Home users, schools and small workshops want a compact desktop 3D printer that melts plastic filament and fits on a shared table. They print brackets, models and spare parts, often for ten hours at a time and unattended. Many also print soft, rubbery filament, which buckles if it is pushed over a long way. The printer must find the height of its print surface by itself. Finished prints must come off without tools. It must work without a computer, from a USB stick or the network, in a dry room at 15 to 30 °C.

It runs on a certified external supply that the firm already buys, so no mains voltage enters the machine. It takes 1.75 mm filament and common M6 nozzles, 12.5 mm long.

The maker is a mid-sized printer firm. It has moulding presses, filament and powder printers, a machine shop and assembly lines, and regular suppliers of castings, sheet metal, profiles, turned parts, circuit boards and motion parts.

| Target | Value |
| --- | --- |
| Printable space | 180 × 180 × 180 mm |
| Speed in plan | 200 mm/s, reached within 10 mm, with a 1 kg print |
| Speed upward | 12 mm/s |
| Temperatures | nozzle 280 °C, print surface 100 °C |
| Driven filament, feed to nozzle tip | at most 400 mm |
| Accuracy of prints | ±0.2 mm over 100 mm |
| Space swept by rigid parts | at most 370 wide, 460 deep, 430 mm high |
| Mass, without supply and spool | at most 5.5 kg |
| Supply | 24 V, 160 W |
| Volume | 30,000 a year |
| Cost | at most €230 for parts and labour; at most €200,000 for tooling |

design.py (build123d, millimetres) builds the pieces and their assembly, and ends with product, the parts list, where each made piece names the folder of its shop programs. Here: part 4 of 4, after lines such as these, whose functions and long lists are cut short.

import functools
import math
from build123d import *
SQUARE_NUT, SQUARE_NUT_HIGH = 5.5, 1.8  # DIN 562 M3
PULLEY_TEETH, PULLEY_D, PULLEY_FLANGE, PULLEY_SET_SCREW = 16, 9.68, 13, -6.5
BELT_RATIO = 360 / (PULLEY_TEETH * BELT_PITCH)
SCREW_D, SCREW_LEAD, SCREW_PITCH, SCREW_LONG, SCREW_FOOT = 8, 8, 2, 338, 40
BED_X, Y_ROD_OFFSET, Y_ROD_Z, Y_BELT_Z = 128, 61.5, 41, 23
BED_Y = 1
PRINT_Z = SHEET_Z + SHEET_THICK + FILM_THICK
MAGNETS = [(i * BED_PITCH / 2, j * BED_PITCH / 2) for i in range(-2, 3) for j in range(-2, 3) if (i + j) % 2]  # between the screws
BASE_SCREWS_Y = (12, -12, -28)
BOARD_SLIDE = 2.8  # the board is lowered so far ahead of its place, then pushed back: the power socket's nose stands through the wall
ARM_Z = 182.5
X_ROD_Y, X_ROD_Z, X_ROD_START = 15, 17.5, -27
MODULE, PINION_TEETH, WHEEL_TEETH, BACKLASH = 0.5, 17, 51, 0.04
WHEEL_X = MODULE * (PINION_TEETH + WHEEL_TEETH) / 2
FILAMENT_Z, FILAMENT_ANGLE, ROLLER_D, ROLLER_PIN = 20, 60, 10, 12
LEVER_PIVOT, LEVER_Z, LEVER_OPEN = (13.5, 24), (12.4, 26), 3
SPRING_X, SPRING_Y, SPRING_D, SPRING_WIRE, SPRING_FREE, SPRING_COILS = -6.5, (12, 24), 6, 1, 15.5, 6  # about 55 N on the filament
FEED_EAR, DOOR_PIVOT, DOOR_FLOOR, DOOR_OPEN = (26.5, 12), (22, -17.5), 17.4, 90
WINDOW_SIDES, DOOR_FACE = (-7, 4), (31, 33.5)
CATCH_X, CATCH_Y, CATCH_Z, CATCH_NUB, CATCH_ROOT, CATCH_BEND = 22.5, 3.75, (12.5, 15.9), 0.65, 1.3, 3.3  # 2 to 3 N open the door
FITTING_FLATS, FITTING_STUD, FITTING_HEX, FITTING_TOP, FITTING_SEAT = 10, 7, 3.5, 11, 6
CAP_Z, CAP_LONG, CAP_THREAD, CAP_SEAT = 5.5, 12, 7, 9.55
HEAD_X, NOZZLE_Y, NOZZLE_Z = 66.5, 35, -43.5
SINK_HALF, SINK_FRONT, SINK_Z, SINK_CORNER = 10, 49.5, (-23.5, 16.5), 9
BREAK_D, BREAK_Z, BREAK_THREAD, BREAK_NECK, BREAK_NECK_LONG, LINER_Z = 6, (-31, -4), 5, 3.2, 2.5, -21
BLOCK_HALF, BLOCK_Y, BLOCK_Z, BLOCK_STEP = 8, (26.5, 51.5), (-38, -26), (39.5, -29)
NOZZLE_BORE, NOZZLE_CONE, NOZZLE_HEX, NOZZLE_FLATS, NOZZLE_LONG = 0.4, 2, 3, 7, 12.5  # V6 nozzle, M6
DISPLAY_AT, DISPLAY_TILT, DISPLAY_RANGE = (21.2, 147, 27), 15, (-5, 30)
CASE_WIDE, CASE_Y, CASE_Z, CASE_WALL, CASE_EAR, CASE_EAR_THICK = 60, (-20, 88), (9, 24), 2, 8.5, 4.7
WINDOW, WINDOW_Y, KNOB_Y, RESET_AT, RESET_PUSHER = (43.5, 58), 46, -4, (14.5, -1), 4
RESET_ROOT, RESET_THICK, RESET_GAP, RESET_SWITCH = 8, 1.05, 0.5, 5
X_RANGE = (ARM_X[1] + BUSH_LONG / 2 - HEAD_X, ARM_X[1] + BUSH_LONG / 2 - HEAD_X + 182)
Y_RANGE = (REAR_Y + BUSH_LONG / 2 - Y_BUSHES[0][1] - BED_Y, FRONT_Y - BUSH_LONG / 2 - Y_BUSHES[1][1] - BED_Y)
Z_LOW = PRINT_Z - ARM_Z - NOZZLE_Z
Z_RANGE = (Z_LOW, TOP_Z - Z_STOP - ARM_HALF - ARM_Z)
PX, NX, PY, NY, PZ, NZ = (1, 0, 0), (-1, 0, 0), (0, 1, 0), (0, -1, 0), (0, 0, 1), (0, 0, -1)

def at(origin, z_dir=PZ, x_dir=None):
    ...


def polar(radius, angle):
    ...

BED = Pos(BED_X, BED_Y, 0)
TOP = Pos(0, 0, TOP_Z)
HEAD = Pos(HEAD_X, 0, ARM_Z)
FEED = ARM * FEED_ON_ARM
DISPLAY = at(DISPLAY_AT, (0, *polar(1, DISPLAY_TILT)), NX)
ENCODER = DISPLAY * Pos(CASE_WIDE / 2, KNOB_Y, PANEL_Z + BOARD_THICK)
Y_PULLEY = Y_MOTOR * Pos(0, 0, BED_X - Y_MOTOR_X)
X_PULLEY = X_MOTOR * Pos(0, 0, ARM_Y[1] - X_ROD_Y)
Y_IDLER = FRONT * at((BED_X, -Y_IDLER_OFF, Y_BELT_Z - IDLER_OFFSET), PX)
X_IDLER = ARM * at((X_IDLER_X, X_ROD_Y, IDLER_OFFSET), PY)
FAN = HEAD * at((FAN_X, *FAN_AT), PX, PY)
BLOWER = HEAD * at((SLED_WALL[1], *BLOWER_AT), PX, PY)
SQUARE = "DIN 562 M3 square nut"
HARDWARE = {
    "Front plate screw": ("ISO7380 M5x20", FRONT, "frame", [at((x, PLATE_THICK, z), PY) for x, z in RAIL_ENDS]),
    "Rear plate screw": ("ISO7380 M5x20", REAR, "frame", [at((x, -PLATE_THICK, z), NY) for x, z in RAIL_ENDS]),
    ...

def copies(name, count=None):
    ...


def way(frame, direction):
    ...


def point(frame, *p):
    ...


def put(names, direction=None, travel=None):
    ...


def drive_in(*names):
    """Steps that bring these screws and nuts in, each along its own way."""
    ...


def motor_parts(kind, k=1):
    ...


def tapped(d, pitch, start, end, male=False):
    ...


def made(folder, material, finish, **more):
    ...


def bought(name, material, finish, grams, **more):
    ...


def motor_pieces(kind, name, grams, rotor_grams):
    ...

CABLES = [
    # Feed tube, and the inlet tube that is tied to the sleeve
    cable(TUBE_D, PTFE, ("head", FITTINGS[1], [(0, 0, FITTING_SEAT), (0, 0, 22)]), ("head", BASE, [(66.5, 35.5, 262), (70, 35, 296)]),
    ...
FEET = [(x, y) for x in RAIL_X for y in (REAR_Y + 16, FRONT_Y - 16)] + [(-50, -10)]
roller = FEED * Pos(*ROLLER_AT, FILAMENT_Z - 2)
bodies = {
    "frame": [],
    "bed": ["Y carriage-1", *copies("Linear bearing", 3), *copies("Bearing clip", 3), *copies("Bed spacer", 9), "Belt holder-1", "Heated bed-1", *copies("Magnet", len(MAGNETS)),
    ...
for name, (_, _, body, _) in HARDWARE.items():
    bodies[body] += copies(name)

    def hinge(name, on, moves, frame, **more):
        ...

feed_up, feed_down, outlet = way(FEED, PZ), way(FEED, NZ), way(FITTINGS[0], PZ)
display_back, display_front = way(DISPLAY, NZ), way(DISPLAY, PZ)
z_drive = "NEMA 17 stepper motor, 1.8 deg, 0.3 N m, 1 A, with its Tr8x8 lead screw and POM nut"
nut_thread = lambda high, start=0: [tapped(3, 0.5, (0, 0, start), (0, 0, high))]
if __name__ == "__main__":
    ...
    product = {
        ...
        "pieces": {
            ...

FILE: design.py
            "Fitting body": made("fitting_body", "brass C360", "brass", threads=[tapped(5, 0.8, (0, 0, -FITTING_STUD), (0, 0, -1.3), True), tapped(8, 1, (0, 0, FITTING_TOP), (0, 0, FITTING_HEX + 1.6), True)]),
            "Fitting cap": made("fitting_cap", "brass C360", "brass", threads=[tapped(8, 1, (0, 0, 0), (0, 0, CAP_THREAD))]),
            "Heat sink": made("heat_sink", "aluminium 6063-T6", "black anodised", threads=[tapped(5, 0.8, (0, NOZZLE_Y, SINK_Z[1]), (0, NOZZLE_Y, SINK_Z[1] - FITTING_STUD - 1))]),
            "Heat break": made("heat_break", "stainless steel 303", "stainless steel", threads=[tapped(6, 1, (0, 0, 0), (0, 0, BREAK_THREAD), True)]),
            "Liner": made("liner", "PTFE", "white plastic"),
            "Heater block": made("heater_block", "aluminium 6061-T6", "aluminium", threads=[tapped(6, 1, (0, NOZZLE_Y, BLOCK_Z[0]), (0, NOZZLE_Y, BLOCK_Z[1]))]),
            "Nozzle": made("nozzle", "brass C360", "brass", threads=[tapped(6, 1, (0, 0, NOZZLE_LONG), (0, 0, NOZZLE_CONE + NOZZLE_HEX + 1.3), True)]),
            **motor_pieces("Belt", "NEMA 17 stepper motor 34 long, 1.8 deg, 0.3 N m, 1 A", 205, 35),
            **motor_pieces("Z", z_drive, 185, 55),
            **motor_pieces("Feed", "NEMA 17 stepper motor 40 long, 1.8 deg, 0.36 N m, 1 A", 240, 45),
            "Lead screw": bought(z_drive, "stainless steel", "stainless steel", 112),
            "Lead nut": bought(z_drive, "acetal (POM)", "black plastic", 2.4),
            "Linear bearing": bought("LM8UU linear ball bearing", "steel", "steel", 13),
            "Z bearing": bought("LM10LUU linear ball bearing", "steel", "steel", 60),
            "Pulley": bought("GT2 pulley, 16 teeth, bore 5", "aluminium", "aluminium", 3, threads=[tapped(3, 0.5, (6.5 * x, 6.5 * y, PULLEY_SET_SCREW), (2.5 * x, 2.5 * y, PULLEY_SET_SCREW)) for x, y in ((1, 0), (0, 1))]),
            "Idler wheel": bought("GT2 idler pulley on a 623 bearing", "aluminium", "aluminium", 2.5),
            "Idler inner ring": bought("GT2 idler pulley on a 623 bearing", "steel", "steel", 1),
            "X belt": bought("GT2 timing belt 6 wide, 540 long", "rubber", "#3a302e rubber", 4),
            "Y belt": bought("GT2 timing belt 6 wide, 496 long", "rubber", "black rubber", 4),
            "Feed bearing inner ring": {"bought": "BEARING 625"},
            "Feed bearing outer ring": {"bought": "BEARING 625"},
            "Roller inner ring": {"bought": "BEARING 623"},
            "Roller outer ring": {"bought": "BEARING 623"},
            "Roller pin": {"bought": "ISO2338 3x12"},
            "Stop pin": {"bought": "ISO2338 4x10"},
            "Sheet pin": {"bought": "ISO2338 3x4"},
            "Magnet": bought("stepped disc magnet 10/8 x 3, NdFeB N35SH, to 150 C", "neodymium", "nickel", 1.6),
            "Foot": {"bought": "FOOT 20x4"},
            "Power switch": {"bought": "SWITCH rocker"},
            "Olive": bought("compression olive for 4 mm tube", "brass", "brass", 0.5),
            "Heater": bought("heater cartridge 6 x 20, 24 V 40 W", "stainless steel", "stainless steel", 3),
            "Nozzle thermistor": bought("NTC thermistor cartridge 3 x 15, 100k", "copper", "copper", 0.7),
            "Bed thermistor": bought("NTC thermistor 100k under polyimide tape", "glass", "#b0701c plastic", 0.05),
            "Probe": bought("inductive probe M8, 5 V", "brass", "nickel", 8),
            "Sink fan": bought("axial fan 40 x 10 with brushless motor, 5 V 0.7 W", "PBT-GF30", "#1c1c1e plastic", 9),
            "Sink fan rotor": bought("axial fan 40 x 10 with brushless motor, 5 V 0.7 W", "PBT-GF30", "#1c1c1e plastic", 5),
            "Blower": bought("radial fan 50 x 15 with brushless motor, 5 V 1.5 W", "PBT-GF30", "#26282c plastic", 15),
            "Blower rotor": bought("radial fan 50 x 15 with brushless motor, 5 V 1.5 W", "PBT-GF30", "#26282c plastic", 9),
            "Screen": bought("TFT display module 2.8 inch, 240 x 320, 3.3 V, on its carrier", "glass", "#0c0e18 plastic", 24),
            "Encoder": bought("rotary encoder EC11 with push switch and knurled shaft", "steel", "zinc steel", 3),
            "Encoder shaft": bought("rotary encoder EC11 with push switch and knurled shaft", "aluminium", "aluminium", 1),
            "Power socket": bought("power DIN socket PD-30S, 3 pins, 48 V 7.5 A", "PBT", "black plastic", 6),
            "USB socket": bought("USB A socket, upright", "steel", "nickel", 2),
            "USB plug": bought("USB stick on an angle adapter", "PVC", "black plastic", 9),
            "Cable tie": bought("cable tie 4.6 wide", "PA6", "black plastic", 0.5),
            **{name: bought(standard, "steel", "zinc steel", 0.35, threads=nut_thread(SQUARE_NUT_HIGH)) if standard == SQUARE
               else bought(standard, "steel", "zinc steel", 3.8, threads=nut_thread(4.2, -1.4)) if name == "Slot nut"
               else {"bought": standard, "finish": "zinc steel"} for name, (standard, *_) in HARDWARE.items()},
        },
        "bodies": bodies,
        "joins": [
            *[[f"Foot-{k + 1}", f"Base extrusion-{k // 2 + 1}" if k < 4 else "Z bottom-1", "glue"] for k in range(len(FEET))],
            # Epoxy that bears the bed's 100 C; the thermistor is only taped on
            *[[name, "Heated bed-1", "glue"] for name in copies("Magnet", len(MAGNETS)) + copies("Sheet pin", 2) + ["Bed thermistor-1"]],
            *[["Print sheet-1", name, "magnet"] for name in copies("Magnet", len(MAGNETS))],
            ["PEI film-1", "Print sheet-1", "glue"],
            *[[f"Guide rod-{k}", plate, "press"] for k in (1, 2) for plate in ("Front plate-1", "Rear plate-1")],
            *[[name, end, "press"] for name in copies("Z rod", 2) for end in ("Z bottom-1", "Z top-1")],
            *[[name, "Column-1", "snap"] for name in copies("Slot strip", 2)],
            ["Power switch-1", "Z bottom-1", "snap"],
            *[[name, "Main board-1", "solder"] for name in ("Power socket-1", "USB socket-1")],
            ["USB plug-1", "USB socket-1", "press"],  # the socket's spring fingers hold it, and it pulls out by hand
            *[[f"Guide rod-{k}", "X end-1", "clamp"] for k in (3, 4)],
            *[[f"Linear bearing-{k}", f"Bearing clip-{k}", "clamp"] for k in (1, 2, 3)],
            *[[f"Linear bearing-{k}", "X carriage-1", kind] for k in (4, 5) for kind in ("press", "snap")],  # a reamed seat, and a barb in the groove
            ["Tie mount-1", "Extruder arm-1", "glue"],
            ["Cable tie-1", "Tie mount-1", "tie"],
            ["Feed bearing outer ring-1", "Extruder plate-1", "press"],
            ["Feed bearing outer ring-2", "Extruder body-1", "press"],
            ["Heater-1", "Heater block-1", "clamp"],
            ["Probe-1", "Probe holder-1", "clamp"],
            ["Screen-1", "Display board-1", "glue"],  # adhesive tape
            ["Encoder-1", "Display board-1", "solder"],
            ["Knob-1", "Encoder shaft-1", "press"],
        ],
        "joints": [
            {"name": "Y", "type": "slide", "on": "frame", "moves": "bed", "at": [BED_X, BED_Y, Y_ROD_Z], "axis": PY, "range": Y_RANGE},
            {"name": "Z", "type": "slide", "on": "frame", "moves": "arm", "at": [0, 0, ARM_Z], "axis": PZ, "range": Z_RANGE},
            {"name": "X", "type": "slide", "on": "arm", "moves": "head", "at": [HEAD_X, X_ROD_Y, ARM_Z], "axis": PX, "range": X_RANGE},
            hinge("E", "arm", "feed wheel", FEED * Pos(WHEEL_X, 0, FILAMENT_Z)),
            hinge("Y motor", "frame", "Y rotor", Y_PULLEY),
            hinge("Y idler", "frame", "Y idler", Y_IDLER),
            hinge("Z motor", "frame", "Z screw", TOP),
            hinge("X motor", "arm", "X rotor", X_PULLEY),
            hinge("X idler", "arm", "X idler", X_IDLER * Rot(180, 0, 0)),
            hinge("E motor", "arm", "feed rotor", FEED),
            hinge("idler lever", "arm", "lever", FEED * Pos(*LEVER_PIVOT, FILAMENT_Z), range=[-LEVER_OPEN, 0]),
            hinge("idler roller", "lever", "roller", roller),
            hinge("door", "arm", "door", FEED * Pos(*DOOR_PIVOT, 16), range=[-DOOR_OPEN, 0], after={"door catch": CATCH_BEND}, holds_by=["Inspection door-1", "Extruder body-1"]),
            hinge("sink fan", "head", "sink fan", FAN),
            hinge("blower", "head", "blower", BLOWER),
            hinge("tilt", "frame", "display", at(DISPLAY_AT, PX), range=DISPLAY_RANGE, holds_by=["Display case-1", "Front plate-1"]),
            hinge("knob", "display", "knob", ENCODER),
        ],
        # The key's range ends on the switch's plunger; it bends 0.25 further to close the switch
        "limbs": [{"name": "reset key", "of": "Display case-1", "box": [[RESET_AT[0] - 5.6, RESET_AT[1] - 7.6, CASE_Z[1] - 3.5], [RESET_AT[0] + 5.6, RESET_AT[1] + RESET_ROOT, CASE_Z[1] + 0.1]],
                   "at": point(DISPLAY, RESET_AT[0], RESET_AT[1] + RESET_ROOT, CASE_Z[1] - RESET_THICK / 2), "axis": way(DISPLAY, PX),
                   "range": [0, round(math.degrees(RESET_GAP / (RESET_ROOT + RESET_PUSHER + 1.5)), 1)]},
                  {"name": "door catch", "of": "Inspection door-1", "box": [[CATCH_X - 1.5, CATCH_Y - 2, CATCH_Z[0] - 0.1], [DOOR_FACE[0] - 0.2, CATCH_Y + 1.5, CATCH_Z[1] + 0.1]],
                   "at": point(FEED, DOOR_FACE[0] - 0.2, CATCH_Y - CATCH_ROOT / 2, sum(CATCH_Z) / 2), "axis": feed_up, "range": [0, CATCH_BEND]}],
        "stops": [
            *[{"joint": "tilt", "at": end, "between": ["Display case-1", "Stop pin-1"]} for end in DISPLAY_RANGE],
            {"joint": "idler lever", "at": 0, "between": ["Idler lever-1", "Extruder body-1"]},
            {"joint": "door", "at": 0, "between": ["Inspection door-1", "Extruder body-1"]},
        ],
        "couples": [
            {"follows": "Y motor", "drive": "Y", "ratio": -BELT_RATIO, "between": ["Pulley-1", "Belt holder-1"], "belt": "Y belt-1"},
            {"follows": "Y idler", "drive": "Y motor", "between": ["Idler wheel-1", "Pulley-1"], "belt": "Y belt-1"},
            {"follows": "X motor", "drive": "X", "ratio": BELT_RATIO, "between": ["Pulley-2", "X carriage-1"], "belt": "X belt-1"},
            {"follows": "X idler", "drive": "X motor", "between": ["Idler wheel-2", "Pulley-2"], "belt": "X belt-1"},
            {"follows": "Z motor", "drive": "Z", "ratio": -360 / SCREW_LEAD, "between": ["Lead screw-1", "Lead nut-1"], "unit": True},
            {"follows": "E motor", "drive": "E", "ratio": -WHEEL_TEETH / PINION_TEETH, "between": ["Pinion-1", "Drive gear-1"]},
        ],
        "springs": [{"copy": "Idler spring-1", "from": ["arm", point(FEED, SPRING_X, SPRING_Y[1], FILAMENT_Z)], "to": ["lever", point(FEED, SPRING_X, SPRING_Y[0], FILAMENT_Z)]}],
        # Peak is the motor's holding torque through its gearing, rated about half of it; the screw passes on 45%.
        "drives": [
            {"joint": "Y", "by": ["Belt motor-1", "Belt rotor-1"], "rated": 30, "peak": 58, "speed": 200},
            {"joint": "X", "by": ["Belt motor-2", "Belt rotor-2"], "rated": 30, "peak": 58, "speed": 200},
            {"joint": "Z", "by": ["Z motor-1", "Z rotor-1"], "rated": 55, "peak": 105, "speed": 12},
            {"joint": "E", "by": ["Feed motor-1", "Feed rotor-1"], "rated": 0.5, "peak": 1, "speed": 970},
            {"joint": "sink fan", "by": ["Sink fan-1", "Sink fan rotor-1"], "rated": 0.0003, "peak": 0.0006, "speed": 42000},
            {"joint": "blower", "by": ["Blower-1", "Blower rotor-1"], "rated": 0.001, "peak": 0.002, "speed": 30000},
        ],
        "tools": [{"on": "Nozzle-1", "at": point(HEAD, 0, NOZZLE_Y, NOZZLE_Z), "payload_kg": 0}, {"on": "PEI film-1", "at": point(BED, 0, 0, PRINT_Z), "payload_kg": 1}],
        "carries": [{"on": ["Print sheet-1"], "newtons": 10}],
        "cables": CABLES,
        "order": [
            {"group": "Y idler", "steps": [put("Y idler holder-1"), *drive_in("Y tension nut"), put(["Idler wheel-1", "Idler inner ring-1"], NY, 25), *drive_in("Y idler nut", "Y idler axle")]},
            {"group": "Y carriage", "steps": [
                put("Y carriage-1"), put(copies("Bed spacer", 9), PZ, 15), *drive_in("Spacer screw"), put(copies("Linear bearing", 3), NZ, 25), put(copies("Bearing clip", 3), NZ, 25),
                *drive_in("Clip screw", "Clip nut"), put("Belt holder-1", NZ, 30), *drive_in("Belt holder nut", "Belt holder screw")]},
            {"group": "Y drive", "steps": [
                put("Rear plate-1"), put(motor_parts("Belt"), NX, 35), *drive_in("Y motor screw"), put("Pulley-1", PX, 25), *drive_in("Y pulley set screw")]},
            {"group": "Z bottom", "steps": [
                put("Z bottom-1"), *drive_in("Cable cover nut"), put(copies("Z rod", 2), PZ, 40), put("Column-1", PZ, 20), *drive_in("Column foot screw", "Base screw"),
                put(copies("Slot nut", len(BASE_SCREWS_Y)), PX, 20), *drive_in("Flange screw"), put(copies("Slot nut")[-1], NZ, 20)]},
            {"group": "print sheet", "steps": [put("Print sheet-1"), put("PEI film-1", PZ, 5)]},
            {"group": "main board", "steps": [put("Main board-1"), put(["Power socket-1", "USB socket-1"], PZ, 20)]},
            {"group": "X drive", "steps": [put(motor_parts("Belt", 2)), put("Pulley-2", NY, 25), *drive_in("X pulley set screw")]},
            {"group": "Z carriage rear", "steps": [put("Z carriage rear-1"), *drive_in("Arm nut"), put("Lead nut nut-1", PY, 20)]},
            {"group": "Z carriage", "steps": [
                put("Z carriage front-1"), *drive_in("Carriage nut", "Rod nut"), put("Lead nut nut-2", NY, 20), put("@X drive", PY, 30), *drive_in("X motor screw"),
                put(copies("Z bearing", 2), NY, 25), put("@Z carriage rear", NY, 25), *drive_in("Carriage screw"), put("Lead nut-1", NZ, 20), *drive_in("Lead nut screw"),
                put(["Guide rod-3", "Guide rod-4"], PX, 60), *drive_in("Rod screw")]},
            {"group": "Z top", "steps": [put("Z top-1"), put([*motor_parts("Z"), "Lead screw-1"], PZ, 320), *drive_in("Z motor screw")]},
            {"group": "hot end", "steps": [
                put("Heater block-1"), put("Nozzle-1", NZ, 15), put("Heat break-1", PZ, 15), put(["Heater-1", "Nozzle thermistor-1"], PX, 25), *drive_in("Heater screw", "Thermistor set screw"),
                put("Heat sink-1", PZ, 30), *drive_in("Sink set screw"), put("Liner-1", PZ, 45), put("Fitting body-2", PZ, 15), put("Olive-2", PZ, 10), put("Fitting cap-2", PZ, 15)]},
            {"group": "X carriage", "steps": [put("X carriage-1"), put(["Linear bearing-4", "Linear bearing-5"], PX, 30), *drive_in("Blower nut")]},
            {"group": "probe", "steps": [put("Probe holder-1"), put("Probe-1", PZ, 25), *drive_in("Probe nut", "Probe screw")]},
            {"group": "cable clip", "steps": [put("Cable clip-1"), *drive_in("Cable clip nut")]},
            {"group": "X end", "steps": [
                put("X end-1"), *drive_in("X tension nut", "X lock nut", "X idler nut"), put(["Idler wheel-2", "Idler inner ring-2"], PX, 25), *drive_in("X idler axle")]},
            {"group": "feed motor", "steps": [put(motor_parts("Feed")), put("Pinion-1", feed_up, 25), *drive_in("Pinion set screw")]},
            {"group": "idler lever", "steps": [
                put("Idler lever-1"), put(["Roller inner ring-1", "Roller outer ring-1"], way(FEED, (*polar(1, FILAMENT_ANGLE - 90), 0)), 20), put("Roller pin-1", feed_up, 20)]},
            {"group": "extruder body", "steps": [
                put("Extruder body-1"), put(["Feed bearing inner ring-2", "Feed bearing outer ring-2"], feed_up, 12), *drive_in("Fitting nut", "Idler nut"),
                put("Fitting body-1", outlet, 15), put("Olive-1", outlet, 10), put("Fitting cap-1", outlet, 15), put("@idler lever", feed_down, 20),
                put("Idler spring-1", way(FEED, PY), 25), *drive_in("Idler screw")]},
            {"group": "door", "steps": [put("Cable hook-1"), put("Inspection door-1", feed_down, 25)]},
            {"group": "extruder", "steps": [
                put("Extruder plate-1"), *drive_in("Feed body nut"), put(["Feed bearing inner ring-1", "Feed bearing outer ring-1"], feed_up, 15), put("@feed motor", feed_down, 25),
                *drive_in("Feed motor screw"), put("Drive gear-1", feed_up, 15), put("@extruder body", feed_up, 25), *drive_in("Feed body screw"), put("@door", way(FEED, PX), 25)]},
            {"group": "heated bed", "steps": [
                put("Heated bed-1"), put([*copies("Magnet", len(MAGNETS)), "Bed thermistor-1"], NZ, 10), put(copies("Sheet pin", 2), PZ, 10), put("Bed cover bottom-1", NZ, 12),
                put("Bed cover top-1", PZ, 12), *drive_in("Bed cover nut", "Bed cover screw")]},
            {"group": "display", "steps": [
                put("Display board-1"), put(["Encoder-1", "Encoder shaft-1"], display_front, 20), put("Screen-1", display_front, 10), put("Display case-1", display_front, 40),
                *drive_in("Display screw"), put("Knob-1", display_front, 15)]},
            put("Front plate-1"), *drive_in("Tilt nut"), put(copies("Base extrusion", 2), NY, 30), *drive_in("Front plate screw"),
            # The slot nuts hang on their screws and slide in with the Z bottom; it is drawn back against the rear plate before they are tightened
            put("@Z bottom", NY, 130),
            put("@Y idler", NY, 30), *drive_in("Y tension screw"), put(["Guide rod-1", "Guide rod-2"], NY, 20), put("@Y carriage", NY, 230), put("@Y drive", NY, 60), *drive_in("Rear plate screw"),
            {"put": ["Y belt-1"], "in_place": "wound"},
            put(copies("Foot", len(FEET)), NZ, 10),
            # The ribbon and the Y motor's lead go through the tunnel, plugs first, before the board
            {"put": ["@main board"], "path": [[0, BOARD_SLIDE, 0], [0, 0, 40]]}, *drive_in("Board nut", "Board screw"), put("Power switch-1", NX, 25),
            # The lead screw is turned down through its nut as the top is lowered; here it slides
            put("@Z carriage", PZ, 320), put("@Z top", PZ, 320), *drive_in("Column top screw"),
            put("@X carriage", PX, 220), put("@X end", PX, 30), {"put": ["X belt-1"], "in_place": "wound"}, *drive_in("X tension screw", "X lock screw"),
            put("@hot end", PY, 40), *drive_in("Sink screw"), put(["Blower-1", "Blower rotor-1"], PX, 25), *drive_in("Blower screw"),
            put("Fan spacer-1", PX, 20), put(["Sink fan-1", "Sink fan rotor-1"], PX, 20), put("@probe", PX, 20), put("@cable clip", PX, 20),
            *drive_in("Fan screw", "Probe holder screw", "Cable clip screw"),
            put("Extruder arm-1", NY, 30), *drive_in("Long arm screw", "Short arm screw", "Feed mount nut"), put("@extruder", PX, 30), *drive_in("Feed mount screw"),
            put("Tie mount-1", NY, 15), {"put": copies("Cable tie", 2), "in_place": "tied"},
            {"put": ["@heated bed"], "path": [[0, 0, 5], [220, 0, 0]]}, *drive_in("Bed screw"),
            put("Stop pin-1", NX, 15), put("@display", NX, 30), *drive_in("Tilt screw"), put("Ribbon cover-1", PY, 10), *drive_in("Ribbon cover screw"),
            put(copies("Slot strip", 2), NY, 8), put("Cable cover-1", PZ, 20), *drive_in("Cable cover screw"),
            put("Box lid-1", PZ, 30), *drive_in("Box lid screw"),
            put("USB plug-1", NX, 20), {"put": ["@print sheet"], "path": [[0, 0, 4], [0, 220, 0]]},
        ],
        "show": [
            {"move": {"Z": Z_LOW + 0.2, "X": 10, "Y": -15, "sink fan": 720}, "seconds": 1.2},
            {"move": {"X": 115, "E": -120, "sink fan": 1440, "blower": 720}, "seconds": 0.7, "steady": True},
            {"move": {"Y": 90, "E": -240, "sink fan": 2160, "blower": 1440}, "seconds": 0.7, "steady": True},
            {"move": {"X": 10, "E": -360, "sink fan": 2880, "blower": 2160}, "seconds": 0.7, "steady": True},
            {"move": {"Y": -15, "E": -480, "sink fan": 3600, "blower": 2880}, "seconds": 0.7, "steady": True},
            {"move": {"Z": Z_LOW + 0.4, "X": 115, "Y": 90, "E": -650, "sink fan": 4320, "blower": 3600}, "seconds": 0.9, "steady": True},
            {"move": {"Z": 60, "X": 40, "Y": 115, "sink fan": 5040}, "seconds": 1.4},
        ],
        "spec": {"grams": 4800, "volts": 24, "watts": 160, "hot": {"Heater-1": 280, "Heated bed-1": 100}},
    }
